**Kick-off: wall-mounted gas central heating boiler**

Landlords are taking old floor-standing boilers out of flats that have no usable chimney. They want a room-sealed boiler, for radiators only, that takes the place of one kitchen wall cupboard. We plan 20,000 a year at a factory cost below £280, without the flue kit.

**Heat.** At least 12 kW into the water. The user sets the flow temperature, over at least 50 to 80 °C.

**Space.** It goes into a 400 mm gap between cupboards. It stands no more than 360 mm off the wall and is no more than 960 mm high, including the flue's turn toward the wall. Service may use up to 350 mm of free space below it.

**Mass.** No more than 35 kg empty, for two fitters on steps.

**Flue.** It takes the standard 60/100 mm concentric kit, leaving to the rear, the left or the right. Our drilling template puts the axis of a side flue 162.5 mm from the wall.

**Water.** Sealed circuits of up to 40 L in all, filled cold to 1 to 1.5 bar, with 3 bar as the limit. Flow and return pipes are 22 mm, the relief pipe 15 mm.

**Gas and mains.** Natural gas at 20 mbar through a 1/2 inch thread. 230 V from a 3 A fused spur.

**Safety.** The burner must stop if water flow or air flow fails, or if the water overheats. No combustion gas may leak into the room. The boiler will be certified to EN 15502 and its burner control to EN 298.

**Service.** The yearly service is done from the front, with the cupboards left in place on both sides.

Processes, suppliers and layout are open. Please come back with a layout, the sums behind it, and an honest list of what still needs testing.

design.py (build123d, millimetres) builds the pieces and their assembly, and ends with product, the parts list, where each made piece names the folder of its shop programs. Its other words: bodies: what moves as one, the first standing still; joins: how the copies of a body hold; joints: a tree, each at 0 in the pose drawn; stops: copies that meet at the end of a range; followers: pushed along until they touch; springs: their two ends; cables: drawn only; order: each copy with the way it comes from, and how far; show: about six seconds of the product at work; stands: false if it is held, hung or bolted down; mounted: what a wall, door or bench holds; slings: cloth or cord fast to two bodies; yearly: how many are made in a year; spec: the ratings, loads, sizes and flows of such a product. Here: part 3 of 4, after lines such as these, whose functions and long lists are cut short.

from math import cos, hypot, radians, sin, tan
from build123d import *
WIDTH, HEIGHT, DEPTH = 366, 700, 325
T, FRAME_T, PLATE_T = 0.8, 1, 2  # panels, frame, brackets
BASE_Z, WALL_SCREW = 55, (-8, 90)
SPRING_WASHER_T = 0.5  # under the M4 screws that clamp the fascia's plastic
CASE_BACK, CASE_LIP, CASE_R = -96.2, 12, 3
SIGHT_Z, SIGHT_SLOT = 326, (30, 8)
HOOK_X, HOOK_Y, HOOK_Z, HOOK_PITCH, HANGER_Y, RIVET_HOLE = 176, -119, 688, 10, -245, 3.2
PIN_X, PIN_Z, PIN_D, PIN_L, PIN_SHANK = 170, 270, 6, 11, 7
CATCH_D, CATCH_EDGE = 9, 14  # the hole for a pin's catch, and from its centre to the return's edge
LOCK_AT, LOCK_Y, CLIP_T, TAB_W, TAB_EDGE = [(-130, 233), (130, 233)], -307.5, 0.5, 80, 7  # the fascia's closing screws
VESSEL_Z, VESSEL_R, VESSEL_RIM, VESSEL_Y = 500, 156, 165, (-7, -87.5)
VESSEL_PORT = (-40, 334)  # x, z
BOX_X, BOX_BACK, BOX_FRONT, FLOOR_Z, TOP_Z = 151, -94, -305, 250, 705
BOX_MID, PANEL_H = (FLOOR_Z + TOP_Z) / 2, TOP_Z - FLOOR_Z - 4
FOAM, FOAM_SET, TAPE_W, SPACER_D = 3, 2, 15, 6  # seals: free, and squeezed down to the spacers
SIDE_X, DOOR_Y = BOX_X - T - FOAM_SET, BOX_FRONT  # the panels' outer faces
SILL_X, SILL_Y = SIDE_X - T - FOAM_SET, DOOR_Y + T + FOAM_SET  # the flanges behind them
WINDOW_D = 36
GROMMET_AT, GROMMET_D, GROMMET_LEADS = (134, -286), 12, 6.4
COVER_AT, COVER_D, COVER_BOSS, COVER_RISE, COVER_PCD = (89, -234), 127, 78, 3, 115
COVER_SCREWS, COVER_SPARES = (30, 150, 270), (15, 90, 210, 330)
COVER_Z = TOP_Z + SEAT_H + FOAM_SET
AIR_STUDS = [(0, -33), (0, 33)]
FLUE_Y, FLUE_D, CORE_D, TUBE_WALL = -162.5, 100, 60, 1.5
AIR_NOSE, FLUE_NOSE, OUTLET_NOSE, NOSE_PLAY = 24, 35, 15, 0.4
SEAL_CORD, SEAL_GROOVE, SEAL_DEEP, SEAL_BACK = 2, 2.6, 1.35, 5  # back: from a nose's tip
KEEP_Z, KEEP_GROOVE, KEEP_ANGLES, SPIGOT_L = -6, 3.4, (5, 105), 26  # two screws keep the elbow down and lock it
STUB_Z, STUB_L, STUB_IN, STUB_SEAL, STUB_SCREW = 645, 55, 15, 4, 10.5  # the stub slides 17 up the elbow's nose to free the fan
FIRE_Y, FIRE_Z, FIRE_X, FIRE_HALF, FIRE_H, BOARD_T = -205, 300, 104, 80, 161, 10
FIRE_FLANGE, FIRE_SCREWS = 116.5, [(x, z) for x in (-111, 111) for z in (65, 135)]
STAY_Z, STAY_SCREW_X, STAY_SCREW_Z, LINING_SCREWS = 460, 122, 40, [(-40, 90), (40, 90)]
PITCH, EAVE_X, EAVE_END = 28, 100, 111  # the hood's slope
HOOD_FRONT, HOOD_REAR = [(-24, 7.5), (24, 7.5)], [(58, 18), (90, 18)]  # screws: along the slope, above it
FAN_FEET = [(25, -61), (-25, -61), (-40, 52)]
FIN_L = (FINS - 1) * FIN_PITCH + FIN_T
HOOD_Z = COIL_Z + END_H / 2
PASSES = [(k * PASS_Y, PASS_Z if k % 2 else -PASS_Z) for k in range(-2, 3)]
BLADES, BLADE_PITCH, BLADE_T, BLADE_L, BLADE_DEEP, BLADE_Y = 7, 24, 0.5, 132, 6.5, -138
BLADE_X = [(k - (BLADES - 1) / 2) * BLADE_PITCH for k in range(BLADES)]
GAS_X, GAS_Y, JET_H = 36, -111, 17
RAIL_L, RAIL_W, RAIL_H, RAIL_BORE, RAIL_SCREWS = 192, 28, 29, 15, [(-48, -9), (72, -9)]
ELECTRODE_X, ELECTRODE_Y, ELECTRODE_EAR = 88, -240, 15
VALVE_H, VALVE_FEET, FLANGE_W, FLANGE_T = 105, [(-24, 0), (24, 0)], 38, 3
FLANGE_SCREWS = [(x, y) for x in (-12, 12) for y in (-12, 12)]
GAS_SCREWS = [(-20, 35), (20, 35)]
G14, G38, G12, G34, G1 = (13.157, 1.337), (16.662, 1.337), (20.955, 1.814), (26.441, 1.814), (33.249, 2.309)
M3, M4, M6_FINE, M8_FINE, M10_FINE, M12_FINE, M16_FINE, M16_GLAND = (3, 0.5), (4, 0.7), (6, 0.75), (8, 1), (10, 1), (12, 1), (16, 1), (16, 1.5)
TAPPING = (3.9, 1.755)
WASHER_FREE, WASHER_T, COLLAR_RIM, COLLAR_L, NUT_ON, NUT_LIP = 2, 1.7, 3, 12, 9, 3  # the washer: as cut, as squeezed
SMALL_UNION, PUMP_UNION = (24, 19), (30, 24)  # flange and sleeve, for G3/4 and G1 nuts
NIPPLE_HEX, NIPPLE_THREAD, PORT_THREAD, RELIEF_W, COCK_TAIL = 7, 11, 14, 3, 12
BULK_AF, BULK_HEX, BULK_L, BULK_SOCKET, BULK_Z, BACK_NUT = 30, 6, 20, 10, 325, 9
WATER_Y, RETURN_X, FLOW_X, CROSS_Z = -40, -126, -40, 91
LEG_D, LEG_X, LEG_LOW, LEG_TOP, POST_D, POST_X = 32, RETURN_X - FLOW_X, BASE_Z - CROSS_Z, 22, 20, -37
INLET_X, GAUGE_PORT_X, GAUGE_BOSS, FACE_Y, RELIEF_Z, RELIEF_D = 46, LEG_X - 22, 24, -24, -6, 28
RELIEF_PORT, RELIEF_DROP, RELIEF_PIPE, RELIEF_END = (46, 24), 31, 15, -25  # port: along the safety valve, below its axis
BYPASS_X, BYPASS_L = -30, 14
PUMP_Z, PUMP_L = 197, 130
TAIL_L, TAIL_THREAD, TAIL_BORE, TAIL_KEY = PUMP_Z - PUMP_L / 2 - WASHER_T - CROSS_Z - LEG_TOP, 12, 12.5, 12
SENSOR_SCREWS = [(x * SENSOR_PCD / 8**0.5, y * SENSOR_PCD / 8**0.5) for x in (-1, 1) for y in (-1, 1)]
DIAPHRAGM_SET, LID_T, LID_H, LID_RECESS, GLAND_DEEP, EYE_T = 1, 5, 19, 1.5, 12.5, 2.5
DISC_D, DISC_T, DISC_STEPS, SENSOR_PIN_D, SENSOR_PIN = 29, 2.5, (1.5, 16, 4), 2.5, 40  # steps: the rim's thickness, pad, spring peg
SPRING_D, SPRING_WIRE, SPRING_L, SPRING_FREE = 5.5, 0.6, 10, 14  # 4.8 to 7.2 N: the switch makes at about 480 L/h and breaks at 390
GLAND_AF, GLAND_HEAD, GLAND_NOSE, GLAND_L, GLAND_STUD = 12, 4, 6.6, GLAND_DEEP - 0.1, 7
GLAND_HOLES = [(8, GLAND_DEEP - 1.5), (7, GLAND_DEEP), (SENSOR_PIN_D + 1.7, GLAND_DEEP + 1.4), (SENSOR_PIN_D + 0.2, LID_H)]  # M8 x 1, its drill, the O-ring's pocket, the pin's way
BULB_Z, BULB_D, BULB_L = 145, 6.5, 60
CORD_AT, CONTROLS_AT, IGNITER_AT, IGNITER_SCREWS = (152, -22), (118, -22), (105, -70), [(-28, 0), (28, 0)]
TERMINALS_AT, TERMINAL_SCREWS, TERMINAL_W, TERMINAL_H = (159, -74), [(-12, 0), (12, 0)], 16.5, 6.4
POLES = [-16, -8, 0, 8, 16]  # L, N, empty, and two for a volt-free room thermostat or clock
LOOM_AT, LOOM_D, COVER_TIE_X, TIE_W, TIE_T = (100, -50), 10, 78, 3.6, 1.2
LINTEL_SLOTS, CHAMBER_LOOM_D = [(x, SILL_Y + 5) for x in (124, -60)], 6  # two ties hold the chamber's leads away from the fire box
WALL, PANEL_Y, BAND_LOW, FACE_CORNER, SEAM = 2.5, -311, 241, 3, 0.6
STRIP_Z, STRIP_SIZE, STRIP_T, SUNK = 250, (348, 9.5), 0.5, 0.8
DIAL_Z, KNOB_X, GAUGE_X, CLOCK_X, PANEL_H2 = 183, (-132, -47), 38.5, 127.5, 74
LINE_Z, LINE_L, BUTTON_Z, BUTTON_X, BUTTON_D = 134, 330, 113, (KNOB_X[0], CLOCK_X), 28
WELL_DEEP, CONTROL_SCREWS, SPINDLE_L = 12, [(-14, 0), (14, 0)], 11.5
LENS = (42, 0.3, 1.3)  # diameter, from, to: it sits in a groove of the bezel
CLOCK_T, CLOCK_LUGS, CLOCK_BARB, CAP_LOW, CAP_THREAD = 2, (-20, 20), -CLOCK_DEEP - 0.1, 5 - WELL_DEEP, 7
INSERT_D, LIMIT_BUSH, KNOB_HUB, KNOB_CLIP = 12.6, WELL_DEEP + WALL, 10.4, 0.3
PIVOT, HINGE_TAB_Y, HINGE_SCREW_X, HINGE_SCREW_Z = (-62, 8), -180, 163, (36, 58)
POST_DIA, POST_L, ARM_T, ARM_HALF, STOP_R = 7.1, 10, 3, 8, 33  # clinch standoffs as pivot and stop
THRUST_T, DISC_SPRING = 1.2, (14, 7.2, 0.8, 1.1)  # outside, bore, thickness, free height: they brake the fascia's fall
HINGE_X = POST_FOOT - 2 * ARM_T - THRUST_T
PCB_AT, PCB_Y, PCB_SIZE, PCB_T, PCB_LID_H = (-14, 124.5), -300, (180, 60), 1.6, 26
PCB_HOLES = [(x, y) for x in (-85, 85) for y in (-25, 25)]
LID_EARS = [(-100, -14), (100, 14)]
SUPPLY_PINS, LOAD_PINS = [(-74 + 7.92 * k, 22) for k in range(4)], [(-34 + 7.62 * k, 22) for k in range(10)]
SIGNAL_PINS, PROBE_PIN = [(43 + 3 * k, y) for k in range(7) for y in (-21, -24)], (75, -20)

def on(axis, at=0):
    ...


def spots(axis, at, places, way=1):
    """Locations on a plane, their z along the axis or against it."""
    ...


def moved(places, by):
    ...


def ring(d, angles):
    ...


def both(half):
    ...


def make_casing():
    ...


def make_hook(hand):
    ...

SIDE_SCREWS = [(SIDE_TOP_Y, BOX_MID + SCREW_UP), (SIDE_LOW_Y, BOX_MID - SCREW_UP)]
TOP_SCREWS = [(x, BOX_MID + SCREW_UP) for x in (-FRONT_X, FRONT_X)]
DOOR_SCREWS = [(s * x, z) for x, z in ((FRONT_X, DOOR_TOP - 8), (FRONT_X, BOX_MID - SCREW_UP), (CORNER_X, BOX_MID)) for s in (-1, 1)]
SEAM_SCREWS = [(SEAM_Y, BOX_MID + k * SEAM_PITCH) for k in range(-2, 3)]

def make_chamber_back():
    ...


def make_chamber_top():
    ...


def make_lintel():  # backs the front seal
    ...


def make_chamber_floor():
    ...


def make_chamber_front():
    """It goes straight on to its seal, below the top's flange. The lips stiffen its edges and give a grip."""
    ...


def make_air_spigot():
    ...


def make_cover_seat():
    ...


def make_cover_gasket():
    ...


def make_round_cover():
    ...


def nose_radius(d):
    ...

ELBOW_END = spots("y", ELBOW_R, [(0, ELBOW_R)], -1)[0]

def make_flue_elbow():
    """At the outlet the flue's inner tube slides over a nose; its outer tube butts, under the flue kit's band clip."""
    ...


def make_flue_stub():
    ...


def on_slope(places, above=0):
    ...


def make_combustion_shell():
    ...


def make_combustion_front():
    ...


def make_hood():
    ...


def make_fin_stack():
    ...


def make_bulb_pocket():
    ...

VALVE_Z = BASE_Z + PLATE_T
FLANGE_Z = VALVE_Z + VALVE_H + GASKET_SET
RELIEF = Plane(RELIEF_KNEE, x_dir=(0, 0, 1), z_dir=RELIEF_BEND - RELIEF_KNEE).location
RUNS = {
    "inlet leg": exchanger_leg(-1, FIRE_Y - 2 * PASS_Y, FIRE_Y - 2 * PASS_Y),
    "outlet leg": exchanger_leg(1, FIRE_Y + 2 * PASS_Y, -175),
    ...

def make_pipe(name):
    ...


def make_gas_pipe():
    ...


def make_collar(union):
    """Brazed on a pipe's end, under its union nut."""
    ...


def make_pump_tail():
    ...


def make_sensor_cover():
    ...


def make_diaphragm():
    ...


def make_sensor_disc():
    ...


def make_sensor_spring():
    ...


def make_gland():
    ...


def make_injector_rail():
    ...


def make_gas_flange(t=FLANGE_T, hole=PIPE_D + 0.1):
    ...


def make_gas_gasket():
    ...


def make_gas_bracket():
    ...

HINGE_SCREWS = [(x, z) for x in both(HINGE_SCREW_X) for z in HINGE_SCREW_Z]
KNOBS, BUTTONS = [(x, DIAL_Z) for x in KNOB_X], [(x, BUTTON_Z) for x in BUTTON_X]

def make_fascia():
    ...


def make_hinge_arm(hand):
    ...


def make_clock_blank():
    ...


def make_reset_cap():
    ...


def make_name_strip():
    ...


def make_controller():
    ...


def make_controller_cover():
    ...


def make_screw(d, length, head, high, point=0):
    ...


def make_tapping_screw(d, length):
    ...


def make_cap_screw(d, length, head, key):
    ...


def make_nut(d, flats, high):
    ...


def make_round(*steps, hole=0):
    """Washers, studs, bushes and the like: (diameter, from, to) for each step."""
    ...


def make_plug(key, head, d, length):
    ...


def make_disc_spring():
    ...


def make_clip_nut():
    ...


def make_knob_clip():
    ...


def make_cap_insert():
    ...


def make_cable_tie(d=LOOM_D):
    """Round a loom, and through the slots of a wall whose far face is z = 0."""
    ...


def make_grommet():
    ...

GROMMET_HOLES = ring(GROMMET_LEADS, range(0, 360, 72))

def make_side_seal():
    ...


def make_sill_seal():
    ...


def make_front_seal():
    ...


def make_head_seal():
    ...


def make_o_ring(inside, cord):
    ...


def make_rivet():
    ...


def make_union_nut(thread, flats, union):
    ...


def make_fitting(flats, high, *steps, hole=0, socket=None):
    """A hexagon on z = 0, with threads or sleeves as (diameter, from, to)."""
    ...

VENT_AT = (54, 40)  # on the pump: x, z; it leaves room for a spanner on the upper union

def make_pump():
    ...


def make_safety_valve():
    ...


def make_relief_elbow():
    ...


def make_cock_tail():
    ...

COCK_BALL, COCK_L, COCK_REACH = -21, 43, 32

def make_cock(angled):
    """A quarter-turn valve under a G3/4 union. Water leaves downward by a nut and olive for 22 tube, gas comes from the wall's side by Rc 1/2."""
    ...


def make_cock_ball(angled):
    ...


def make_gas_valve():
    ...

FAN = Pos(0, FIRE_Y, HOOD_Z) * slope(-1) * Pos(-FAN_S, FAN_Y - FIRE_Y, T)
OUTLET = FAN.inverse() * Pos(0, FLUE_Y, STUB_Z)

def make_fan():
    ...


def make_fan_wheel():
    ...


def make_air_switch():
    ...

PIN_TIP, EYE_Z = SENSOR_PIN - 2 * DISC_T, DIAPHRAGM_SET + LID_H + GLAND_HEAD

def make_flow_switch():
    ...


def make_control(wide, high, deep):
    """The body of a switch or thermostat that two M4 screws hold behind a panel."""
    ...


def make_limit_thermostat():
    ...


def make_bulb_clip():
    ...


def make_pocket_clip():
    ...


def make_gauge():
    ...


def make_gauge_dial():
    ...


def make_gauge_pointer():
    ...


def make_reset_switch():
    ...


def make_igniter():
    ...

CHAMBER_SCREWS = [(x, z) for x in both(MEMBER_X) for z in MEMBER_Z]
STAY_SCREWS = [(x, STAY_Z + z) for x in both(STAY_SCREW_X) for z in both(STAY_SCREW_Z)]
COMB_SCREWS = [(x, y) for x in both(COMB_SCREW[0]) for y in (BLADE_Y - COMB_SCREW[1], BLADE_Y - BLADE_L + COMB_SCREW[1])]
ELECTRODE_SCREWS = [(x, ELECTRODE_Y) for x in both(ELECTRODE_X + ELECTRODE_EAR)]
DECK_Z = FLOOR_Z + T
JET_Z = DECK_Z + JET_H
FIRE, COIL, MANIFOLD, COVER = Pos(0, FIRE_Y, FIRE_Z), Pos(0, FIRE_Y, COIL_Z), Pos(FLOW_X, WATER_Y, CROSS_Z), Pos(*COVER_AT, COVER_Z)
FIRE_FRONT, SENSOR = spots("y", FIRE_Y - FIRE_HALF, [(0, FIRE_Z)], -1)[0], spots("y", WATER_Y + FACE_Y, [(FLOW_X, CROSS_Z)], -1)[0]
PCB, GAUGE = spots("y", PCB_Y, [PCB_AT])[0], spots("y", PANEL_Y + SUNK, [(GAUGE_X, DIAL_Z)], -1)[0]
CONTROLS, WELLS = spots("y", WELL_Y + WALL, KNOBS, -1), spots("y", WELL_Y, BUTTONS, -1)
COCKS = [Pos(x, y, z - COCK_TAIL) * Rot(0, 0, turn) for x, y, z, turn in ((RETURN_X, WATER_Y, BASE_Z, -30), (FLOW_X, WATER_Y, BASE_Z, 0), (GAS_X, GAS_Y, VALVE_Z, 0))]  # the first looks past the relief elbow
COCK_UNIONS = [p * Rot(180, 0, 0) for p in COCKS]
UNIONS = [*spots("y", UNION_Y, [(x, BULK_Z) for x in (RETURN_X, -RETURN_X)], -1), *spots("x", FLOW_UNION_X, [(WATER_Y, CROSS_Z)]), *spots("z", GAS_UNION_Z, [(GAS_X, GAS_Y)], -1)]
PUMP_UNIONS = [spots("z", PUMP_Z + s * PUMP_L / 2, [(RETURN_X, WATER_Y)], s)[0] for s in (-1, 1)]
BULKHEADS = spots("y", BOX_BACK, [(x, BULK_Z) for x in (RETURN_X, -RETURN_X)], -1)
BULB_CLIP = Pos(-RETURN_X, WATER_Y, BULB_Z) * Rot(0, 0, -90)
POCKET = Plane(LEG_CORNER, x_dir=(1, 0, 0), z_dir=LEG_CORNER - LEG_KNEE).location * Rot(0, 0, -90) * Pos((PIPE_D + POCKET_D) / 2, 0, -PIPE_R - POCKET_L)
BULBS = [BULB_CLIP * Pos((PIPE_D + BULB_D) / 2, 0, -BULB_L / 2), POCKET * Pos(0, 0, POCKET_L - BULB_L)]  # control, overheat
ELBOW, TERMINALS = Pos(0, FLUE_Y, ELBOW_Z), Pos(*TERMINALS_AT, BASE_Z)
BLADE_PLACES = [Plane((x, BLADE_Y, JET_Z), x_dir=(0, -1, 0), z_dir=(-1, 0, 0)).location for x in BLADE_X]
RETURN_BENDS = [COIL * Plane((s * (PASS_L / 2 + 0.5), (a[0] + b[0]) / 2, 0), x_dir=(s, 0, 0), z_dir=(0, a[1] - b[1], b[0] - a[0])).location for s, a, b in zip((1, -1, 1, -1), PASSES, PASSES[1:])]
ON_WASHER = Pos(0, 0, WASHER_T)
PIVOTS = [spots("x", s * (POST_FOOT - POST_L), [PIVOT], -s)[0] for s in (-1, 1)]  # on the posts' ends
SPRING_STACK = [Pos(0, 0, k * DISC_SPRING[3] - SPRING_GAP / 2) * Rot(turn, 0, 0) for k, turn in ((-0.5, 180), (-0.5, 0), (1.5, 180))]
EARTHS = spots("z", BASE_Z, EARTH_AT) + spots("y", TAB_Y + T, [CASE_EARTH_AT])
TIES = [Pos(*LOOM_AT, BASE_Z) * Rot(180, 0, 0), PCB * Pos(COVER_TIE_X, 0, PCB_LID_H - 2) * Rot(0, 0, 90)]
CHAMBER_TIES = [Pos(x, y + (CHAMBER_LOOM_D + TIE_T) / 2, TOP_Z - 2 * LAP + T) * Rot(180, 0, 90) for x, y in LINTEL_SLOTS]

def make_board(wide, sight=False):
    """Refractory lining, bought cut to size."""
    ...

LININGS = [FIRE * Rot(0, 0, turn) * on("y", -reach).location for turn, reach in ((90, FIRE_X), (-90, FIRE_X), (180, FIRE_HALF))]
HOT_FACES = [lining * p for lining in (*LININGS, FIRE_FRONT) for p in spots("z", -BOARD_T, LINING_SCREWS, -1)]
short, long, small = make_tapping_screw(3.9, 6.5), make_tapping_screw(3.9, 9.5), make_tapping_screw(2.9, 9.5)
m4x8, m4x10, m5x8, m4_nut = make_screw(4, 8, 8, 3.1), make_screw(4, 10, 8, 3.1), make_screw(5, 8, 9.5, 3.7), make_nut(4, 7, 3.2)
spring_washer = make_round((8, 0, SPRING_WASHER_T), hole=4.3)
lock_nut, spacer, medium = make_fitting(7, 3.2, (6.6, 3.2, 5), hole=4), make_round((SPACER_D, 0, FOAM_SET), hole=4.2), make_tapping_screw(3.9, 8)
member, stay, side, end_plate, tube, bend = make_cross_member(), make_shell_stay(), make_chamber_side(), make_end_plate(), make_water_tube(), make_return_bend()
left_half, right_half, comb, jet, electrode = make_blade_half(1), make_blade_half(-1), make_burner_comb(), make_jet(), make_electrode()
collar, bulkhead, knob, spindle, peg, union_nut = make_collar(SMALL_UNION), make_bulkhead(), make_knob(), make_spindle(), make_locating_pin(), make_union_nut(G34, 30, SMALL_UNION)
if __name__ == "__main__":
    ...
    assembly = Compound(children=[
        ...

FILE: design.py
        SENSOR * Pos(0, 0, -DISC_T - SPRING_L) * make_sensor_spring(),  # Sensor spring-1

        SENSOR * make_sensor_disc(),  # Sensor disc-1
        SENSOR * Pos(0, 0, -2 * DISC_T) * make_round((SENSOR_PIN_D, 0, SENSOR_PIN)),  # Sensor pin-1
        SENSOR * make_diaphragm(),  # Diaphragm-1
        SENSOR * Pos(0, 0, DIAPHRAGM_SET) * make_sensor_cover(),  # Sensor cover-1
        *[SENSOR * Pos(*p, DIAPHRAGM_SET + LID_T) * make_screw(3, 12, 5.6, 2.4) for p in SENSOR_SCREWS],  # Sensor screw
        SENSOR * Pos(0, 0, DIAPHRAGM_SET + LID_H - GLAND_DEEP - 0.7) * make_o_ring(SENSOR_PIN_D, 1),  # Pin seal-1
        SENSOR * Pos(0, 0, DIAPHRAGM_SET + LID_H) * make_gland(),  # Gland-1

        SENSOR * make_flow_switch(),  # Flow switch-1
        SENSOR * Pos(0, 0, EYE_Z + EYE_T) * make_nut(8, 13, 4),  # Flow switch nut-1
        SENSOR * make_round((3, PIN_TIP, PIN_TIP + 3.8)),  # Flow switch plunger-1
        MANIFOLD * spots("y", FACE_Y, [(LEG_X, RELIEF_Z)], -1)[0] * make_safety_valve(),  # Safety valve-1
        RELIEF * make_relief_elbow(),  # Relief elbow-1
        Pos(RUNS["relief"][0]) * make_pipe("relief"),  # Relief pipe-1
        MANIFOLD * spots("x", GAUGE_PORT_X, [(0, 0)], -1)[0] * make_fitting(19, 6, (G38[0], -9, 0), (5, 6, 10)),  # Gauge nipple-1
        *[p * make_fitting(27, NIPPLE_HEX, (G12[0], -NIPPLE_THREAD, 0), (G34[0], NIPPLE_HEX, NIPPLE_HEX + NIPPLE_THREAD), hole=14) for p in (MANIFOLD * on("x", INLET_X).location, *spots("z", FLOOR_Z, [(GAS_X, GAS_Y)], -1))],  # Nipple
        *[p * make_fitting(17, 20, (G14[0], -9, 0), hole=6, socket=(8, 8, 20)) for p in (MANIFOLD * Pos(POST_X, 0, LEG_TOP), *spots("z", VESSEL_PORT[1], [(VESSEL_PORT[0], WATER_Y)], -1))],  # Compression fitting
        *[p * Pos(0, 0, COCK_TAIL) * make_cock_tail() for p in COCKS],  # Cock tail
        *[p * make_cock(False) for p in COCKS[:2]],  # Service valve
        *[p * Pos(0, 0, COCK_BALL) * make_cock_ball(False) for p in COCKS[:2]],  # Service valve ball
        *[p * union_nut for p in COCK_UNIONS[:2]],  # Service valve nut
        PUMP_UNIONS[0] * ON_WASHER * make_pump_tail(),  # Pump tail-1
        Pos(RETURN_X, WATER_Y, PUMP_Z) * make_pump(),  # Pump-1
        Pos(RETURN_X + VENT_AT[0], WATER_Y, PUMP_Z + VENT_AT[1]) * make_fitting(19, 6, (G38[0], -9, 0), (28, 6, 44), (9, 44, 54)),  # Air vent-1
        *[p * make_round((PUMP_UNION[0], 0, WASHER_FREE), hole=20) for p in PUMP_UNIONS],  # Pump washer
        *[p * make_union_nut(G1, 37, PUMP_UNION) for p in PUMP_UNIONS],  # Pump nut
        PUMP_UNIONS[1] * ON_WASHER * make_collar(PUMP_UNION),  # Pump collar-1
        *[p * make_round((SMALL_UNION[0], 0, WASHER_FREE), hole=15) for p in UNIONS + COCK_UNIONS],  # Union washer
        *[p * union_nut for p in UNIONS],  # Union nut
        *[p * ON_WASHER * collar for p in UNIONS],  # Pipe collar
        *[p * bulkhead for p in BULKHEADS],  # Bulkhead nipple
        *[p * Pos(0, 0, T) * make_nut(G34[0], 32, BACK_NUT) for p in BULKHEADS],  # Back nut
        Pos(RUNS["return"][0]) * make_pipe("return"),  # Return pipe-1
        Pos(RUNS["flow"][0]) * make_pipe("flow"),  # Flow pipe-1
        Pos(RUNS["expansion"][0]) * make_pipe("expansion"),  # Expansion pipe-1
        *[p * make_round((BULB_D, 0, BULB_L)) for p in BULBS],  # Thermostat bulb
        BULB_CLIP * make_bulb_clip(),  # Bulb clip-1
        POCKET * make_bulb_pocket(),  # Bulb pocket-1
        POCKET * make_pocket_clip(),  # Pocket clip-1
        Pos(0, BOX_BACK, 0) * make_chamber_back(),  # Chamber back-1
        Pos(0, 0, TOP_Z) * make_chamber_top(),  # Chamber top-1
        Pos(0, 0, TOP_Z) * make_lintel(),  # Lintel-1
        Pos(0, 0, FLOOR_Z) * make_chamber_floor(),  # Chamber floor-1
        ELBOW * make_air_spigot(),  # Air spigot-1
        Pos(*COVER_AT, TOP_Z) * make_cover_seat(),  # Cover seat-1
        Pos(*GROMMET_AT, DECK_Z) * make_grommet(),  # Grommet-1
        *[p * short for p in spots("y", BOX_BACK - T, CHAMBER_SCREWS, -1)],  # Chamber screw
        Pos(0, GAS_Y, DECK_Z) * make_injector_rail(),  # Injector rail-1
        *[p * make_plug(8, 22, G38[0], 12) for s in (-1, 1) for p in spots("x", s * RAIL_L / 2, [(GAS_Y, JET_Z)], s)],  # Rail plug
        *[p * jet for p in spots("y", GAS_Y - RAIL_W / 2, [(x, JET_Z) for x in BLADE_X], -1)],  # Injector
        *[p * m4x8 for p in spots("z", FLOOR_Z, moved(RAIL_SCREWS, (0, GAS_Y)), -1)],  # Rail screw
        *[p * left_half for p in BLADE_PLACES],  # Blade half left
        *[p * right_half for p in BLADE_PLACES],  # Blade half right
        *[p * comb for p in (Pos(0, BLADE_Y, DECK_Z), Pos(0, BLADE_Y - BLADE_L, DECK_Z) * Rot(0, 0, 180))],  # Burner comb
        *[p * short for p in spots("z", FLOOR_Z, COMB_SCREWS + ELECTRODE_SCREWS, -1)],  # Burner screw
        Pos(ELECTRODE_X, ELECTRODE_Y, DECK_Z) * electrode,  # Spark electrode-1
        Pos(-ELECTRODE_X, ELECTRODE_Y, DECK_Z) * Rot(0, 0, 180) * electrode,  # Sensing electrode-1
        Pos(GAS_X, GAS_Y, VALVE_Z) * make_gas_valve(),  # Gas valve-1
        Pos(GAS_X, GAS_Y, VALVE_Z + VALVE_H) * make_gas_gasket(),  # Gas gasket-1
        Pos(GAS_X, GAS_Y, FLANGE_Z) * make_gas_flange(),  # Gas flange-1
        Pos(GAS_X, GAS_Y, FLANGE_Z) * make_gas_pipe(),  # Gas pipe-1
        *[Pos(*p, FLANGE_Z + FLANGE_T) * make_cap_screw(4, 12, 7, 3) for p in moved(FLANGE_SCREWS, (GAS_X, GAS_Y))],  # Flange screw
        Pos(GAS_X, GAS_Y, BASE_Z) * make_gas_bracket(),  # Gas bracket-1
        *[p * m4x8 for p in spots("z", BASE_Z, moved(VALVE_FEET, (GAS_X, GAS_Y)), -1)],  # Valve screw
        *[p * long for p in spots("z", VALVE_Z, moved(GAS_SCREWS, (GAS_X, GAS_Y)) + moved(IGNITER_SCREWS, IGNITER_AT))],  # Base screw
        COCKS[2] * make_cock(True),  # Gas cock-1
        COCKS[2] * Pos(0, 0, COCK_BALL) * make_cock_ball(True),  # Gas cock ball-1
        COCK_UNIONS[2] * union_nut,  # Gas cock nut-1
        Pos(*IGNITER_AT, BASE_Z) * make_igniter(),  # Igniter-1
        FIRE * make_combustion_shell(),  # Combustion shell-1
        *[Pos(0, FIRE_Y + FIRE_HALF + T, STAY_Z) * Rot(0, turn, 0) * Pos(EAVE_X, 0, 0) * stay for turn in (180, 0)],  # Shell stay
        *[p * short for p in spots("y", BOX_BACK - 2 * T, STAY_SCREWS, -1)],  # Stay screw
        *[p * make_board(2 * (FIRE_HALF - BOARD_T)) for p in LININGS[:2]],  # Side lining
        LININGS[2] * make_board(2 * (FIRE_X - 1)),  # Rear lining-1
        FIRE_FRONT * make_board(2 * (FIRE_X - 1), True),  # Front lining-1
        *[p * make_round((20, 0, 1), hole=4.3) for p in HOT_FACES],  # Lining washer
        *[p * Pos(0, 0, 1) * make_tapping_screw(3.9, 16) for p in HOT_FACES],  # Lining screw
        COIL * on("x", -FIN_L / 2).location * make_fin_stack(),  # Fin stack-1
        *[COIL * Rot(0, 0, turn) * Pos(FIN_L / 2, 0, 0) * end_plate for turn in (180, 0)],  # End plate
        *[COIL * Pos(0, *p) * Rot(0, 90, 0) * tube for p in PASSES],  # Water tube
        *[p * bend for p in RETURN_BENDS],  # Return bend
        Pos(RUNS["inlet leg"][0]) * make_pipe("inlet leg"),  # Inlet leg-1
        Pos(RUNS["outlet leg"][0]) * make_pipe("outlet leg"),  # Outlet leg-1
        Pos(0, FIRE_Y, HOOD_Z) * make_hood(),  # Hood-1
        *[p * short for p in spots("y", FIRE_Y + FIRE_HALF - T, on_slope(HOOD_REAR, HOOD_Z), -1)],  # Hood screw
        FAN * make_fan(),  # Fan-1
        FAN * make_fan_wheel(),  # Fan wheel-1
        *[FAN * Pos(*p, 1) * short for p in FAN_FEET],  # Fan screw
        Pos(0, FLUE_Y, STUB_Z) * make_flue_stub(),  # Flue stub-1
        Pos(0, FLUE_Y, STUB_Z + STUB_SEAL) * make_o_ring(59.5, SEAL_CORD),  # Fan seal-1
        spots("y", FLUE_Y - CORE_D / 2 - 8, [(0, STUB_Z + STUB_SCREW)], -1)[0] * m4x8,  # Stub screw-1
        FIRE_FRONT * make_combustion_front(),  # Combustion front-1
        *[FIRE_FRONT * Pos(*p, T) * short for p in FIRE_SCREWS + on_slope(HOOD_FRONT, HOOD_Z - FIRE_Z)],  # Fire screw
        COVER * Pos(0, 0, -(FOAM + FOAM_SET) / 2) * make_cover_gasket(),  # Cover gasket-1
        *[p * spacer for p in spots("z", COVER_Z, moved(ring(COVER_PCD, COVER_SCREWS), COVER_AT), -1)],  # Cover spacer
        COVER * make_round_cover(),  # Round cover-1
        *[COVER * Pos(*p, FRAME_T) * make_tapping_screw(3.5, 8) for p in ring(COVER_PCD, COVER_SCREWS)],  # Cover screw
        *[COVER * p * make_round((5.5, 0, 0.8), (4, 0, 10)) for p in spots("z", COVER_RISE, AIR_STUDS, -1)],  # Switch stud
        COVER * Pos(0, 0, COVER_RISE - 0.8) * make_air_switch(),  # Air switch-1
        *[COVER * p * lock_nut for p in spots("z", COVER_RISE - 3.3, AIR_STUDS, -1)],  # Switch nut
        *[Pos(0, 0, BOX_MID) * Rot(0, turn, 0) * Pos(SIDE_X, 0, 0) * side for turn in (180, 0)],  # Chamber side
        *[Pos(x, 0, 0) * make_side_seal() for x in both(SIDE_X + FOAM_SET / 2)],  # Side seal
        *[Pos(x, 0, 0) * make_sill_seal() for x in both(SILL_X + FOAM_SET / 2)],  # Sill seal
        *[spots("x", s * x, [p], s)[0] * spacer for s in (-1, 1) for x, p in zip((SIDE_X, SILL_X), SIDE_SCREWS)],  # Side spacer
        *[spots("x", s * x, [p], s)[0] * medium for s in (-1, 1) for x, p in zip((BOX_X, SIDE_X), SIDE_SCREWS)],  # Side screw
        *[p * spacer for s in (-1, 1) for p in spots("x", s * SIDE_X, SEAM_SCREWS, s)],  # Seam spacer
        *[p * medium for s in (-1, 1) for p in spots("x", s * BOX_X, SEAM_SCREWS, s)],  # Seam screw
        spots("y", DOOR_Y + T, [(0, BOX_MID)], -1)[0] * make_chamber_front(),  # Chamber front-1
        spots("y", DOOR_Y + T, [(0, SIGHT_Z)])[0] * make_round((WINDOW_D + 14, 0, 3)),  # Sight glass-1
        Pos(0, SILL_Y - FOAM_SET / 2, 0) * make_front_seal(),  # Front seal-1
        Pos(0, SILL_Y - FOAM_SET / 2, 0) * make_head_seal(),  # Head seal-1
        *[p * spacer for p in spots("y", SILL_Y, TOP_SCREWS + DOOR_SCREWS, -1)],  # Front spacer
        *[p * medium for p in spots("y", DOOR_Y, TOP_SCREWS + DOOR_SCREWS, -1)],  # Front screw
        ELBOW * make_flue_elbow(),  # Flue elbow-1
        ELBOW * Pos(0, 0, SEAL_BACK - AIR_NOSE) * make_o_ring(93.5, SEAL_CORD),  # Air seal-1
        *[ELBOW * p * make_o_ring(53.5, SEAL_CORD) for p in (Pos(0, 0, SEAL_BACK - FLUE_NOSE), ELBOW_END * Pos(0, 0, SEAL_BACK - OUTLET_NOSE))],  # Flue seal
        *[ELBOW * Rot(0, 0, angle) * spots("x", nose_radius(FLUE_D) - SEAL_DEEP + 5, [(0, KEEP_Z)])[0] * make_cap_screw(3, 5, 5.5, 2.5) for angle in KEEP_ANGLES],  # Elbow screw
        Location() * make_casing(),  # Casing-1
        Pos(-HOOK_X, HOOK_Y, HEIGHT - T) * make_hook(-1),  # Hook left-1
        Pos(HOOK_X, HOOK_Y, HEIGHT - T) * make_hook(1),  # Hook right-1
        *[Pos(x, HOOK_Y + y, HEIGHT) * make_rivet() for x in both(HOOK_X) for y in both(HOOK_PITCH)],  # Hook rivet

        *[p * make_round((12, 0, 1), (CATCH_D, -T, 0), (11, -6, -T), hole=PIN_D - 0.3) for p in spots("y", CASE_BACK, [(x, PIN_Z) for x in both(PIN_X)])],  # Pin catch
        *[p * make_clip_nut() for p in spots("y", LOCK_Y, LOCK_AT, -1)],  # Clip nut
        Location() * make_fascia(),  # Fascia-1
        Pos(-HINGE_X, 0, 0) * make_hinge_arm(-1),  # Hinge arm left-1
        Pos(HINGE_X, 0, 0) * make_hinge_arm(1),  # Hinge arm right-1
        *[p * make_round((7.9, 0, 2), (5.4, -0.9, 0), hole=4) for p in spots("y", HINGE_TAB_Y + ARM_T, HINGE_SCREWS)],  # Arm nut
        *[p * Pos(0, 0, ARM_T - POST_L) * make_round((14, 0, THRUST_T), hole=8) for p in PIVOTS],  # Thrust washer
        *[p * place * make_disc_spring() for p in PIVOTS for place in SPRING_STACK],  # Pivot spring
        *[p * make_round((16, 0, 1.2), hole=4.3) for p in PIVOTS],  # Pivot washer
        *[p * Pos(0, 0, 1.2) * m4x8 for p in PIVOTS],  # Pivot screw
        *[p * spring_washer for p in spots("y", HINGE_TAB_Y - WALL, HINGE_SCREWS, -1)],  # Hinge spring washer
        *[p * m4x10 for p in spots("y", HINGE_TAB_Y - WALL - SPRING_WASHER_T, HINGE_SCREWS, -1)],  # Hinge screw
        *[p * make_tapping_screw(3.9, 13) for p in spots("y", PANEL_Y, LOCK_AT, -1)],  # Closing screw
        spots("y", -DEPTH, [(0, STRIP_Z)], -1)[0] * make_name_strip(),  # Name strip-1
        CONTROLS[0] * make_control(38, 30, 22),  # Mode switch-1
        CONTROLS[0] * spindle,  # Mode spindle-1
        CONTROLS[1] * make_control(44, 36, 30),  # Thermostat-1
        CONTROLS[1] * spindle,  # Thermostat spindle-1
        *[c * Pos(*p, WALL) * spring_washer for c in CONTROLS for p in CONTROL_SCREWS],  # Control spring washer
        *[c * Pos(*p, WALL + SPRING_WASHER_T) * m4x8 for c in CONTROLS for p in CONTROL_SCREWS],  # Control screw
        *[p * knob for p in spots("y", PANEL_Y, KNOBS, -1)],  # Knob
        *[p * make_knob_clip() for p in CONTROLS],  # Knob clip
        GAUGE * make_gauge(),  # Gauge-1
        GAUGE * make_gauge_dial(),  # Gauge dial-1
        GAUGE * make_gauge_pointer(),  # Gauge pointer-1
        GAUGE * make_round(LENS),  # Gauge lens-1
        spots("y", PANEL_Y, [(CLOCK_X, DIAL_Z)], -1)[0] * make_clock_blank(),  # Clock blank-1
        WELLS[0] * make_reset_switch(),  # Reset switch-1
        WELLS[0] * make_round((BUTTON_D - 2, 5.5, WELL_DEEP - 2), (10, -6, 5.5)),  # Reset button-1
        WELLS[0] * Pos(0, 0, -WALL - 3) * make_nut(16, 19, 3),  # Reset nut-1
        WELLS[1] * Pos(0, 0, -WALL) * make_limit_thermostat(),  # Limit thermostat-1
        WELLS[1] * make_nut(10, 16, 5),  # Limit nut-1
        WELLS[1] * Pos(0, 0, WELL_DEEP) * make_reset_cap(),  # Reset cap-1
        WELLS[1] * Pos(0, 0, WELL_DEEP) * make_cap_insert(),  # Cap insert-1
        PCB * make_controller(),  # Controller-1
        *[PCB * Pos(*p, PCB_T) * small for p in PCB_HOLES],  # Board screw
        PCB * make_controller_cover(),  # Controller cover-1
        *[PCB * Pos(*p, 2) * small for p in LID_EARS],  # Lid screw
        *[p * make_cable_tie() for p in TIES],  # Cable tie
        *[p * make_cable_tie(CHAMBER_LOOM_D) for p in CHAMBER_TIES],  # Chamber tie
    ])


# The product's sheet
LEFT, RIGHT, FRONT, BACK, BELOW, ABOVE = (-1, 0, 0), (1, 0, 0), (0, -1, 0), (0, 1, 0), (0, 0, -1), (0, 0, 1)
STEEL, GALVANISED, STAINLESS, FERRITIC, BRASS, ABS = "steel DC01", "galvanised steel DX51D", "stainless steel 304", "stainless steel 430", "brass CW617N", "ABS V0"
WHITE, ZINC, GREY = "white paint", "zinc steel", "#dcdcd8 plastic"


def at(place, x=0, y=0, z=0):
    return tuple((place * Pos(x, y, z)).position)


def each(name, count, first=1):
    return [f"{name}-{k}" for k in range(first, first + count)]


def thread(size, start, end, male=True, axis="z", place=(0, 0)):
    return {"male": male, "d": size[0], "pitch": size[1], "from": at(on(axis, start).location, *place), "to": at(on(axis, end).location, *place)}


def tapped(size, start, end, axis="z", places=((0, 0),)):
    return [thread(size, start, end, False, axis, p) for p in places]


def made(material, finish, *names, **more):
    return {name: {"folder": name.lower().replace(" ", "_"), "material": material, "finish": finish, **more} for name in names}


def standard(name, *names):
    return {piece: {"bought": name} for piece in names}


def stainless(name, *names):
    return {piece: {"bought": name, "material": STAINLESS, "finish": "stainless steel"} for piece in names}


def unit(name, material, finish, grams, *threads, **more):
    return {"bought": name, "material": material, "finish": finish, "grams": grams, **({"threads": list(threads)} if threads else {}), **more}


def put(names, way=None, travel=20, **more):
    return {"put": [names] if isinstance(names, str) else names, **({"from": way, "travel": travel} if way else {}), **more}


def group(name, *steps):
    return {"group": name, "steps": list(steps)}


def joint(name, kind, base, point, axis, span=None, **more):
    return {"name": name, "type": kind, "on": base, "moves": name, "at": point, "axis": axis, **({"range": span} if span else {}), **more}


def cable(d, finish, on_fascia, on_frame=()):
    points = [Vector(p) for p in (*on_fascia, *on_frame)]
    ways = [(b - a).normalized() for a, b in zip(points[:1] + points, points[1:] + points[-1:])]
    return {"d": d, "finish": finish, "through": [["fascia" if k < len(on_fascia) else "frame", tuple(p), tuple(w)] for k, (p, w) in enumerate(zip(points, ways))]}


def hose(tap, turn, nozzle):
    """From a tap of the fan to the air switch, never falling: a half turn forward, and a half turn up, both over 5 d in radius."""
    a, b, c, x = Vector(tap), Vector(turn), Vector(nozzle), Vector(RIGHT)
    apex = lambda p, q, side: ((p + q) / 2 + x * side * (q - p).length / 2, (q - p).normalized())
    way = [(a, x), apex(a, b, 1), (b, -x), apex(b, c, -1), (c, x), (Vector(COVER_AT[0] - 36, c.Y, c.Z), x)]
    return {"d": 7, "finish": "clear rubber", "through": [["frame", tuple(p), tuple(w)] for p, w in way]}


def pin(circuit, side):
    """A lead's way out of its plug on the controller."""
    return [at(PCB, *LEADS[circuit][side > 0], z) for z in (PCB_T, 12, PCB_LID_H + 8)]


def pole(k, side):
    """A lead's way into the terminal strip, from the front (-1) or the installer's side (1)."""
    return [at(TERMINALS, POLES[k], side * y, z) for y, z in ((14, 16), (11, TERMINAL_H / 2), (4, TERMINAL_H / 2))]


def tab(place, x, y, z):
    """A lead's way on to a terminal behind the fascia."""
    return [at(place, x, y, z - 14), at(place, x, y, z)]


def in_loom(finish, start, way):
    """A lead from the fascia to the boiler. The loom is tied to both, and its loop behind the pivot pays out as the fascia opens."""
    (u, v), (x, y) = next(LOOM_PLACES), LOOM_AT
    fascia = [at(TIES[1], u, run, 7 + v) for run in (8, -8)] + [(x + u, -235, 85 + v), (x + u, -165, 34 + v)]
    frame = [(x + u, y + dy, z + v) for dy, z in ((-20, 14), (20, 20), (22, 42), (8, 48), (-8, 48), (-40, 34), (-66, 38), (-68, 70))]
    return cable(2, finish, start + fascia, frame + list(way))


def harness(plug, *way, sides=(-1, 1), ties=()):
    return [in_loom((HOT_CORES if ties else CORES)[s], pin(plug, s), (up_chamber(ties) if ties else []) + [(x + 1.2 * s, y, z) for x, y, z in way]) for s in sides]


def to_terminals(circuit, first):
    """The leads pass behind the frame's lip, and drop to their poles from above."""
    return [in_loom(CORES[s], pin(circuit, s), [(125, -96, 92), at(TERMINALS, POLES[k] - 8, -8, 35), *pole(k, -1)]) for k, s in enumerate((-1, 1), first)]


def up_chamber(ties):
    """Straight up the chamber's front corner, and along under the lintel."""
    u, v = next(GROMMET_PLACES)
    return [(x + u, y + v, z) for x, y, z in UP_CHAMBER] + [at(tie, -v / 2, run, 4.2 - u / 2) for tie in ties for run in both(4)]


def earth(*way, hot=False):
    """A bonding lead; all share one tag on their stud."""
    return cable(2, (HOT_CORES if hot else CORES)[0], [], [*BOND[::-1], *way])


def hinge_loop(x):
    """A capillary's slack at the fascia's hinge."""
    return [(x, PIVOT[0] - 20, 12), (x, PIVOT[0], 24), (x, PIVOT[0] - 20, 36), (x, -104, 36), (x, -106, 75)]


CORES = {-1: "brown plastic", 0: "green plastic", 1: "blue plastic"}
HOT_CORES = {-1: "brown rubber", 0: "green rubber", 1: "blue rubber"}  # leads that enter the sealed chamber: silicone, 180 C, 0.5 mm2
LOOM_PLACES, GROMMET_PLACES = iter(ring(8, range(0, 360, 30)) + ring(4, range(0, 360, 60)) + [(0, 0)]), iter(GROMMET_HOLES)
PINS = SUPPLY_PINS + LOAD_PINS + SIGNAL_PINS[:-2] + [PROBE_PIN, SIGNAL_PINS[-1]]
LEADS = dict(zip(("mains", "switch", "pump", "fan", "igniter", "limit", "gas", "room", "thermostat", "flow", "air", "reset", "lamp", "flame"), zip(PINS[::2], PINS[1::2])))
BOND = [at(EARTHS[1], -14, -4, 14), at(EARTHS[1], -4, 0, 0.8)]
SWITCH, THERMOSTAT, LIMIT = (CONTROLS[0], 10, -32), (CONTROLS[1], 10, -40), (WELLS[1], 8, -34 - WALL)
UP_CHAMBER = [(125, -200, 190), *[(*GROMMET_AT, z) for z in (225, 240, 275)], (134, -289, 450), (136, -293, 620), (136, -293, 650)]
TO_POCKET = [*UP_CHAMBER[:4], (-RETURN_X, -225, 320)]
FAN_UNIT, COCK, GAS_COCK = "flue fan 230 V 45 W, shaded pole, with pressure taps at a measuring orifice", "service ball valve, G3/4 union nut x 22 compression", "angle gas cock, G3/4 union nut x Rc1/2"
SWITCH_UNIT, THERMOSTAT_UNIT = "rotary switch 250 V 16 A, off and on, with detents", "capillary thermostat 45-85 C, gold-flashed contacts, short spindle"
GAUGE_UNIT, RESET_UNIT, FLOW_UNIT = "capillary pressure gauge 0-4 bar, 48", "push button 16, momentary, with red lamp 5 V", "covered microswitch 0.5 N, gold contacts, on an eye bracket"
UNSCREWED = -1800

product = {
    "name": "Wall-mounted gas central heating boiler",
    "yearly": 20000,
    "pieces": {
        **made(STEEL, WHITE, "Frame side left", "Frame side right", "Hanging rail", "Cross member", "Base", "Hinge plate", "Casing"),
        **made(STEEL, ZINC, "Round cover"),
        **made("brass C260", "brass", "Gas flange"),
        **made(GALVANISED, ZINC, "Hook left", "Hook right", "Chamber back", "Chamber top", "Chamber floor", "Chamber side", "Chamber front", "Gas bracket"),
        **made(GALVANISED, ZINC, "Hinge arm left", "Hinge arm right", "Cover seat", "Air spigot", "Lintel"),
        **made(FERRITIC, "stainless steel", "Combustion shell", "Shell stay", "Combustion front", "Hood"),
        **made(STAINLESS, "stainless steel", "Blade half left", "Blade half right", "Burner comb", "Sensor spring"),
        **made("copper", "copper", "Fin stack", "End plate", "Water tube", "Return bend", "Inlet leg", "Outlet leg", "Return pipe", "Flow pipe", "Expansion pipe", "Gas pipe", "Relief pipe", "Bulb pocket"),
        **made(BRASS, "brass", "Pipe collar", "Pump collar", "Sensor disc"),
        **made(BRASS, "brass", "Bulkhead nipple", threads=[thread(G34, RELIEF_W, BULK_L)]),
        **made(BRASS, "brass", "Pump tail", threads=[thread(G12, TAIL_L + RELIEF_W, TAIL_L + TAIL_THREAD)]),
        **made(BRASS, "brass", "Gland", threads=[thread(M8_FINE, -2, 3.2 - GLAND_L), thread(M8_FINE, GLAND_HEAD + 1.5, GLAND_HEAD + GLAND_STUD)]),
        **made(BRASS, "brass", "Manifold", threads=tapped(G12, LEG_TOP, LEG_TOP - PORT_THREAD, places=[(LEG_X, 0)])),
        **made(BRASS, "brass", "Sensor cover", threads=tapped(M8_FINE, LID_H, LID_H - GLAND_HOLES[0][1])),
        **made("cold-heading steel C10C", ZINC, "Locating pin"),
        **made("aluminium 6063-T6", "aluminium", "Injector rail", "Flue stub"),
        **made("aluminium A356", WHITE, "Flue elbow"),
        **made("silicone", "red rubber", "Diaphragm"),
        **made("foam", "black rubber", "Cover gasket"),  # closed-cell EPDM
        **made("rubber NBR", "black rubber", "Gas gasket"),
        **made(ABS, GREY, "Fascia", "Knob", "Clock blank", "Controller cover", "Reset cap"),
        **made("PC", GREY, "Name strip"),
        **made("FR4", "green plastic", "Controller"),
        **stainless("TAPPING 3.9x6.5", "Chamber screw", "Burner screw", "Stay screw", "Hood screw", "Fan screw", "Fire screw"),
        **standard("TAPPING 3.9x9.5", "Base screw"),
        **standard("TAPPING 2.2x9.5", "Terminal screw"),
        **standard("TAPPING 3.9x8", "Side screw", "Seam screw", "Front screw"),
        **standard("TAPPING 3.9x13", "Closing screw"),
        **stainless("TAPPING 3.5x8", "Cover screw"),
        **standard("TAPPING 2.9x9.5", "Board screw", "Lid screw"),
        **stainless("ISO7045 M3x12", "Sensor screw"),
        **standard("ISO7045 M4x8", "Rail screw", "Valve screw", "Earth screw", "Control screw", "Stub screw"),
        **standard("ISO7045 M4x8", "Pivot screw"),  # locked by a nylon patch, which is dry and harmless to the fascia's ABS
        **standard("ISO7045 M4x10", "Hinge screw"),
        **standard("ISO7045 M5x8", "Vessel screw"),
        **stainless("ISO7045 M5x8", "Manifold screw"),
        **stainless("ISO4762 M4x12", "Flange screw"),
        **stainless("ISO4762 M3x5", "Elbow screw"),
        **standard("ISO4035 M8x1", "Flow switch nut"),
        **standard("ISO4032 M4", "Earth nut"),
        **standard("ISO10511 M4", "Pin nut", "Switch nut"),
        **standard("ISO4035 M10x1", "Limit nut"),
        **standard("ISO7089 M5", "Vessel washer"),
        **standard("CLINCH M4", "Arm nut"),
        **standard("CLINCH M5", "Clinch nut"),
        **standard("STANDOFF M4x10", "Hinge post"),
        **standard("STUD M4x10", "Earth stud"),
        **standard("RIVET 3x1.8", "Hook rivet"),
        **standard("GLAND M16", "Cord gland"),
        "Pin seal": {"bought": "ORING 2.5x1", "material": "rubber EPDM"},  # fitted with silicone grease
        **stainless("TAPPING 3.9x16", "Lining screw"),
        "Lining washer": unit("penny washer M4, 20 x 1, A2", STAINLESS, "stainless steel", 2.4),
        "Fan seal": unit("O-ring 59.5 x 2, FKM", "rubber FKM", "black rubber", 1),
        "Air seal": unit("O-ring 93.5 x 2, silicone", "silicone", "red rubber", 1.1),
        "Flue seal": unit("O-ring 53.5 x 2, FKM", "rubber FKM", "black rubber", 0.9),
        **stainless("ISO2338 2.5x40", "Sensor pin"),
        **{f"{name} spring washer": unit("curved spring washer DIN 137 A, M4, 4.3 x 8 x 0.5", "spring steel", ZINC, 0.15) for name in ("Hinge", "Control")},
        "Pivot washer": unit("penny washer M4, 16 x 1.2", "steel", ZINC, 1.7),
        "Thrust washer": unit("support washer DIN 988, 8 x 14 x 1.2", "spring steel", "blackened steel", 1),
        "Pivot spring": unit("disc spring DIN 2093 A, 14 x 7.2 x 0.8, 797 N", "spring steel 51CrV4", "blackened steel", 0.7, flexible=True),
        "Clip nut": unit("U clip nut for a 3.9 tapping screw, 0.8 panel", "spring steel", ZINC, 1.4, *tapped((TAPPING[0], -TAPPING[1]), -T - CLIP_T, -T - 2 * CLIP_T - 1.8)),
        "Knob clip": unit("barbed spring clip for a 6 D spindle", "spring steel", "blackened steel", 0.3, flexible=True),
        "Cap insert": unit("knurled heat-set insert M10 x 1, 7 long", "brass", "brass", 3, *tapped(M10_FINE, CAP_LOW, CAP_LOW + CAP_THREAD)),
        "Cable tie": unit("cable tie 3.6 x 140, nylon, 180 N", "PA6", "white plastic", 0.5, flexible=True),
        "Chamber tie": unit("cable tie 3.6 x 140, heat-stabilised nylon, 125 C", "PA6", "black plastic", 0.5, flexible=True),
        **{f"{name} seal": unit(f"self-adhesive silicone foam tape 15 x 3, 200 C, {length} long", "silicone foam", "black rubber", length / 150) for name, length in (("Side", 645), ("Sill", 204), ("Front", 1400), ("Head", 296))},
        **{f"{name} spacer": unit("spacer 6 x 4.2 x 2", "steel", ZINC, 0.2) for name in ("Side", "Seam", "Front", "Cover")},
        "Earth washer": unit("toothed lock washer DIN 6797 M4", "spring steel", ZINC, 0.1),
        "Earth tag": unit("ring terminal M4", "copper", "tin", 0.35),
        "Switch stud": unit("weld stud M4 x 10", "steel", ZINC, 1, thread(M4, 0.8, 10)),
        "Gland nut": unit("lock nut M16 x 1.5", "PA6", "grey plastic", 1.5, *tapped(M16_GLAND, 0, 5)),
        "Terminal strip": unit("terminal strip, 5 poles, 2.5 mm2, 450 V, 24 A", "PA6", "white plastic", 11),
        "Grommet": unit("slit sealing grommet for five leads and a capillary, 12 hole", "silicone", "black rubber", 1),
        "Pin catch": unit("rubber stud grommet 6 x 9", "rubber EPDM", "black rubber", 0.7),
        "Expansion vessel": unit("expansion vessel 6 L, 1 bar, with bracket", "steel", "#c9cbcd paint", 3200, *tapped(G14, VESSEL_PORT[1] - VESSEL_Z, VESSEL_PORT[1] - VESSEL_Z + 12, places=[(VESSEL_PORT[0], WATER_Y)])),
        "Pump": unit("circulating pump 230 V 90 W, 130 long, G1, head on four screws", "cast iron", "dark grey paint", 2300, *[thread(G1, s * PUMP_L / 2, s * (PUMP_L / 2 - 12)) for s in (-1, 1)], *tapped(G38, VENT_AT[1], VENT_AT[1] - 10, places=[(VENT_AT[0], 0)])),
        "Air vent": unit("automatic air vent G3/8", "brass", "brass", 110, thread(G38, 0, -9)),
        "Safety valve": unit("safety valve 3 bar G1/2", "brass", "brass", 150, thread(G12, 0, -11), *tapped(G12, -RELIEF_PORT[1], 12 - RELIEF_PORT[1], "y", [(0, RELIEF_PORT[0])])),
        "Relief elbow": unit("compression elbow 15 x G1/2", "brass", "brass", 85, thread(G12, RELIEF_DROP, RELIEF_DROP + NIPPLE_THREAD, axis="x")),
        "Cock tail": unit("reducing nipple G1/2 x G3/4 with inside hexagon", "brass", "brass", 60, thread(G12, 0, NIPPLE_THREAD), thread(G34, 0, -COCK_TAIL)),
        "Bypass valve": unit("screw-in bypass cartridge M12 x 1, opens at 0.4 bar", "brass", "brass", 12, thread(M12_FINE, 0, -BYPASS_L)),
        "Gauge nipple": unit("capillary connector G3/8", "brass", "brass", 30, thread(G38, 0, -9)),
        "Nipple": unit("reducing nipple G1/2 x G3/4", "brass", "brass", 55, thread(G12, 0, -NIPPLE_THREAD), thread(G34, NIPPLE_HEX, NIPPLE_HEX + NIPPLE_THREAD)),
        "Compression fitting": unit("compression fitting 8 x G1/4", "brass", "brass", 30, thread(G14, 0, -9)),
        "Service valve": unit(COCK, "brass", "nickel", 150),
        "Service valve nut": unit(COCK, "brass", "nickel", 32, *tapped(G34, -NUT_ON, WASHER_T + COLLAR_RIM)),
        "Service valve ball": unit(COCK, "brass", "chrome", 20),
        "Gas cock": unit(GAS_COCK, "brass", "brass", 150, *tapped(G12, COCK_REACH, COCK_REACH - 13, "y", [(0, COCK_BALL)])),

        "Gas cock nut": unit(GAS_COCK, "brass", "brass", 32, *tapped(G34, -NUT_ON, WASHER_T + COLLAR_RIM)),
        "Gas cock ball": unit(GAS_COCK, "brass", "chrome", 20),
        "Pump nut": unit("union nut G1", "brass", "brass", 50, *tapped(G1, -NUT_ON, WASHER_T + COLLAR_RIM)),
        "Union nut": unit("union nut G3/4", "brass", "brass", 32, *tapped(G34, -NUT_ON, WASHER_T + COLLAR_RIM)),
        "Back nut": unit("back nut G3/4", "brass", "brass", 25, *tapped(G34, 0, BACK_NUT)),
        "Pump washer": unit("flat sealing washer 30 x 20 x 2", "rubber EPDM", "black rubber", 1),
        "Union washer": unit("flat sealing washer 24 x 15 x 2", "rubber FKM", "black rubber", 1),
        "Rail plug": unit("screw plug G3/8", "brass", "brass", 28, thread(G38, 0, -12)),
        "Injector": unit("gas jet 1.3, M6 x 0.75", "brass", "brass", 2, thread(M6_FINE, 0, -4.5)),
        "Gas valve": unit("gas valve 230 V 12 W, two solenoids and slow-opening regulator, G1/2", "aluminium", "aluminium", 850, *tapped(G12, 0, 13), *tapped(M4, 0, 10, places=VALVE_FEET), *tapped(M4, VALVE_H, VALVE_H - 10, places=FLANGE_SCREWS)),
        "Igniter": unit("spark generator 230 V 2 W", "PBT-GF30", "black plastic", 50),
        "Spark electrode": unit("ceramic electrode with bracket", "ceramic", "white plastic", 14),
        "Sensing electrode": unit("ceramic electrode with bracket", "ceramic", "white plastic", 14),
        "Side lining": unit("refractory board 140 x 160 x 10", "ceramic fibre", "#eee8dc paint", 70),
        "Rear lining": unit("refractory board 206 x 160 x 10", "ceramic fibre", "#eee8dc paint", 100),
        "Front lining": unit("refractory board 206 x 160 x 10 with sight hole", "ceramic fibre", "#eee8dc paint", 100),
        "Sight glass": unit("borosilicate glass disc 50 x 3", "glass", "clear", 13),
        "Fan": unit(FAN_UNIT, "steel", ZINC, 1400, {"male": False, "d": M4[0], "pitch": M4[1], "from": at(OUTLET, 0, -CORE_D / 2 - 7, STUB_SCREW), "to": at(OUTLET, 0, -CORE_D / 2, STUB_SCREW)}),
        "Fan wheel": unit(FAN_UNIT, "steel", ZINC, 150),
        "Air switch": unit("differential air pressure switch, makes at 45 Pa, breaks at 35, gold contacts", "PBT-GF30", "black plastic", 45),
        "Flow switch": unit(FLOW_UNIT, "PBT-GF30", "black plastic", 10),
        "Flow switch plunger": unit(FLOW_UNIT, "PBT-GF30", "red plastic", 0.1),
        "Mode switch": unit(SWITCH_UNIT, "PBT-GF30", "black plastic", 35, *tapped(M4, 0, -6, places=CONTROL_SCREWS)),
        "Mode spindle": unit(SWITCH_UNIT, "steel", ZINC, 5),
        "Thermostat": unit(THERMOSTAT_UNIT, "steel", ZINC, 60, *tapped(M4, 0, -6, places=CONTROL_SCREWS)),
        "Thermostat spindle": unit(THERMOSTAT_UNIT, "steel", ZINC, 5),
        "Limit thermostat": unit("capillary safety cut-out 105 C, manual reset, 250 V 16 A", "steel", ZINC, 50, thread(M10_FINE, 0, LIMIT_BUSH)),
        "Thermostat bulb": unit("bulb 6.5 x 60 of a capillary thermostat", "copper", "copper", 8),
        "Bulb clip": unit("spring clip for 16 pipe and bulb", "stainless spring steel 301", "stainless steel", 3, flexible=True),
        "Pocket clip": unit("spring clip for an 8 pocket and its bulb", "stainless spring steel 301", "stainless steel", 0.6, flexible=True),
        "Gauge": unit(GAUGE_UNIT, "ABS", GREY, 35),
        "Gauge dial": unit(GAUGE_UNIT, "aluminium", WHITE, 2),
        "Gauge pointer": unit(GAUGE_UNIT, "aluminium", "black paint", 0.2),
        "Gauge lens": unit(GAUGE_UNIT, "acrylic", "clear", 1.4),
        "Reset switch": unit(RESET_UNIT, "PA6", "black plastic", 10, thread(M16_FINE, 0, -14)),
        "Reset button": unit(RESET_UNIT, "PC", GREY, 3),
        "Reset nut": unit("panel nut M16 x 1", "brass", "nickel", 3, *tapped(M16_FINE, 0, 3)),
    },
    "bodies": {
        "frame": ["Base-1"],
        "fascia": [f"{name}-1" for name in ("Fascia", "Hinge arm left", "Hinge arm right", "Name strip", "Mode switch", "Thermostat", "Gauge", "Gauge dial", "Gauge lens", "Clock blank", "Reset switch", "Reset nut", "Limit thermostat", "Limit nut", "Controller", "Controller cover")]
        + each("Arm nut", 4) + each("Hinge spring washer", 4) + each("Hinge screw", 4) + each("Control spring washer", 4) + each("Control screw", 4) + each("Board screw", 4) + each("Lid screw", 2) + ["Cable tie-2"],
        "left screw": ["Closing screw-1"],
        "right screw": ["Closing screw-2"],
        "mode": ["Mode spindle-1", "Knob clip-1", "Knob-1"],
        "temperature": ["Thermostat spindle-1", "Knob clip-2", "Knob-2"],
        "pointer": ["Gauge pointer-1"],
        "reset": ["Reset button-1"],
        "cap": ["Reset cap-1", "Cap insert-1"],
        "fan": ["Fan wheel-1"],
        "flow": ["Sensor disc-1", "Sensor pin-1"],
        "plunger": ["Flow switch plunger-1"],
        "return valve": ["Service valve ball-1"],
        "flow valve": ["Service valve ball-2"],
        "gas cock": ["Gas cock ball-1"],
        "elbow": ["Flue elbow-1", "Air seal-1", *each("Flue seal", 2)],
    },
    "joins": [
        *[[side, part, "weld"] for side in ("Frame side left-1", "Frame side right-1") for part in ("Base-1", "Hanging rail-1", *each("Cross member", 2))],
        ["Hinge plate-1", "Frame side left-1", "weld"], ["Hinge plate-2", "Frame side right-1", "weld"],
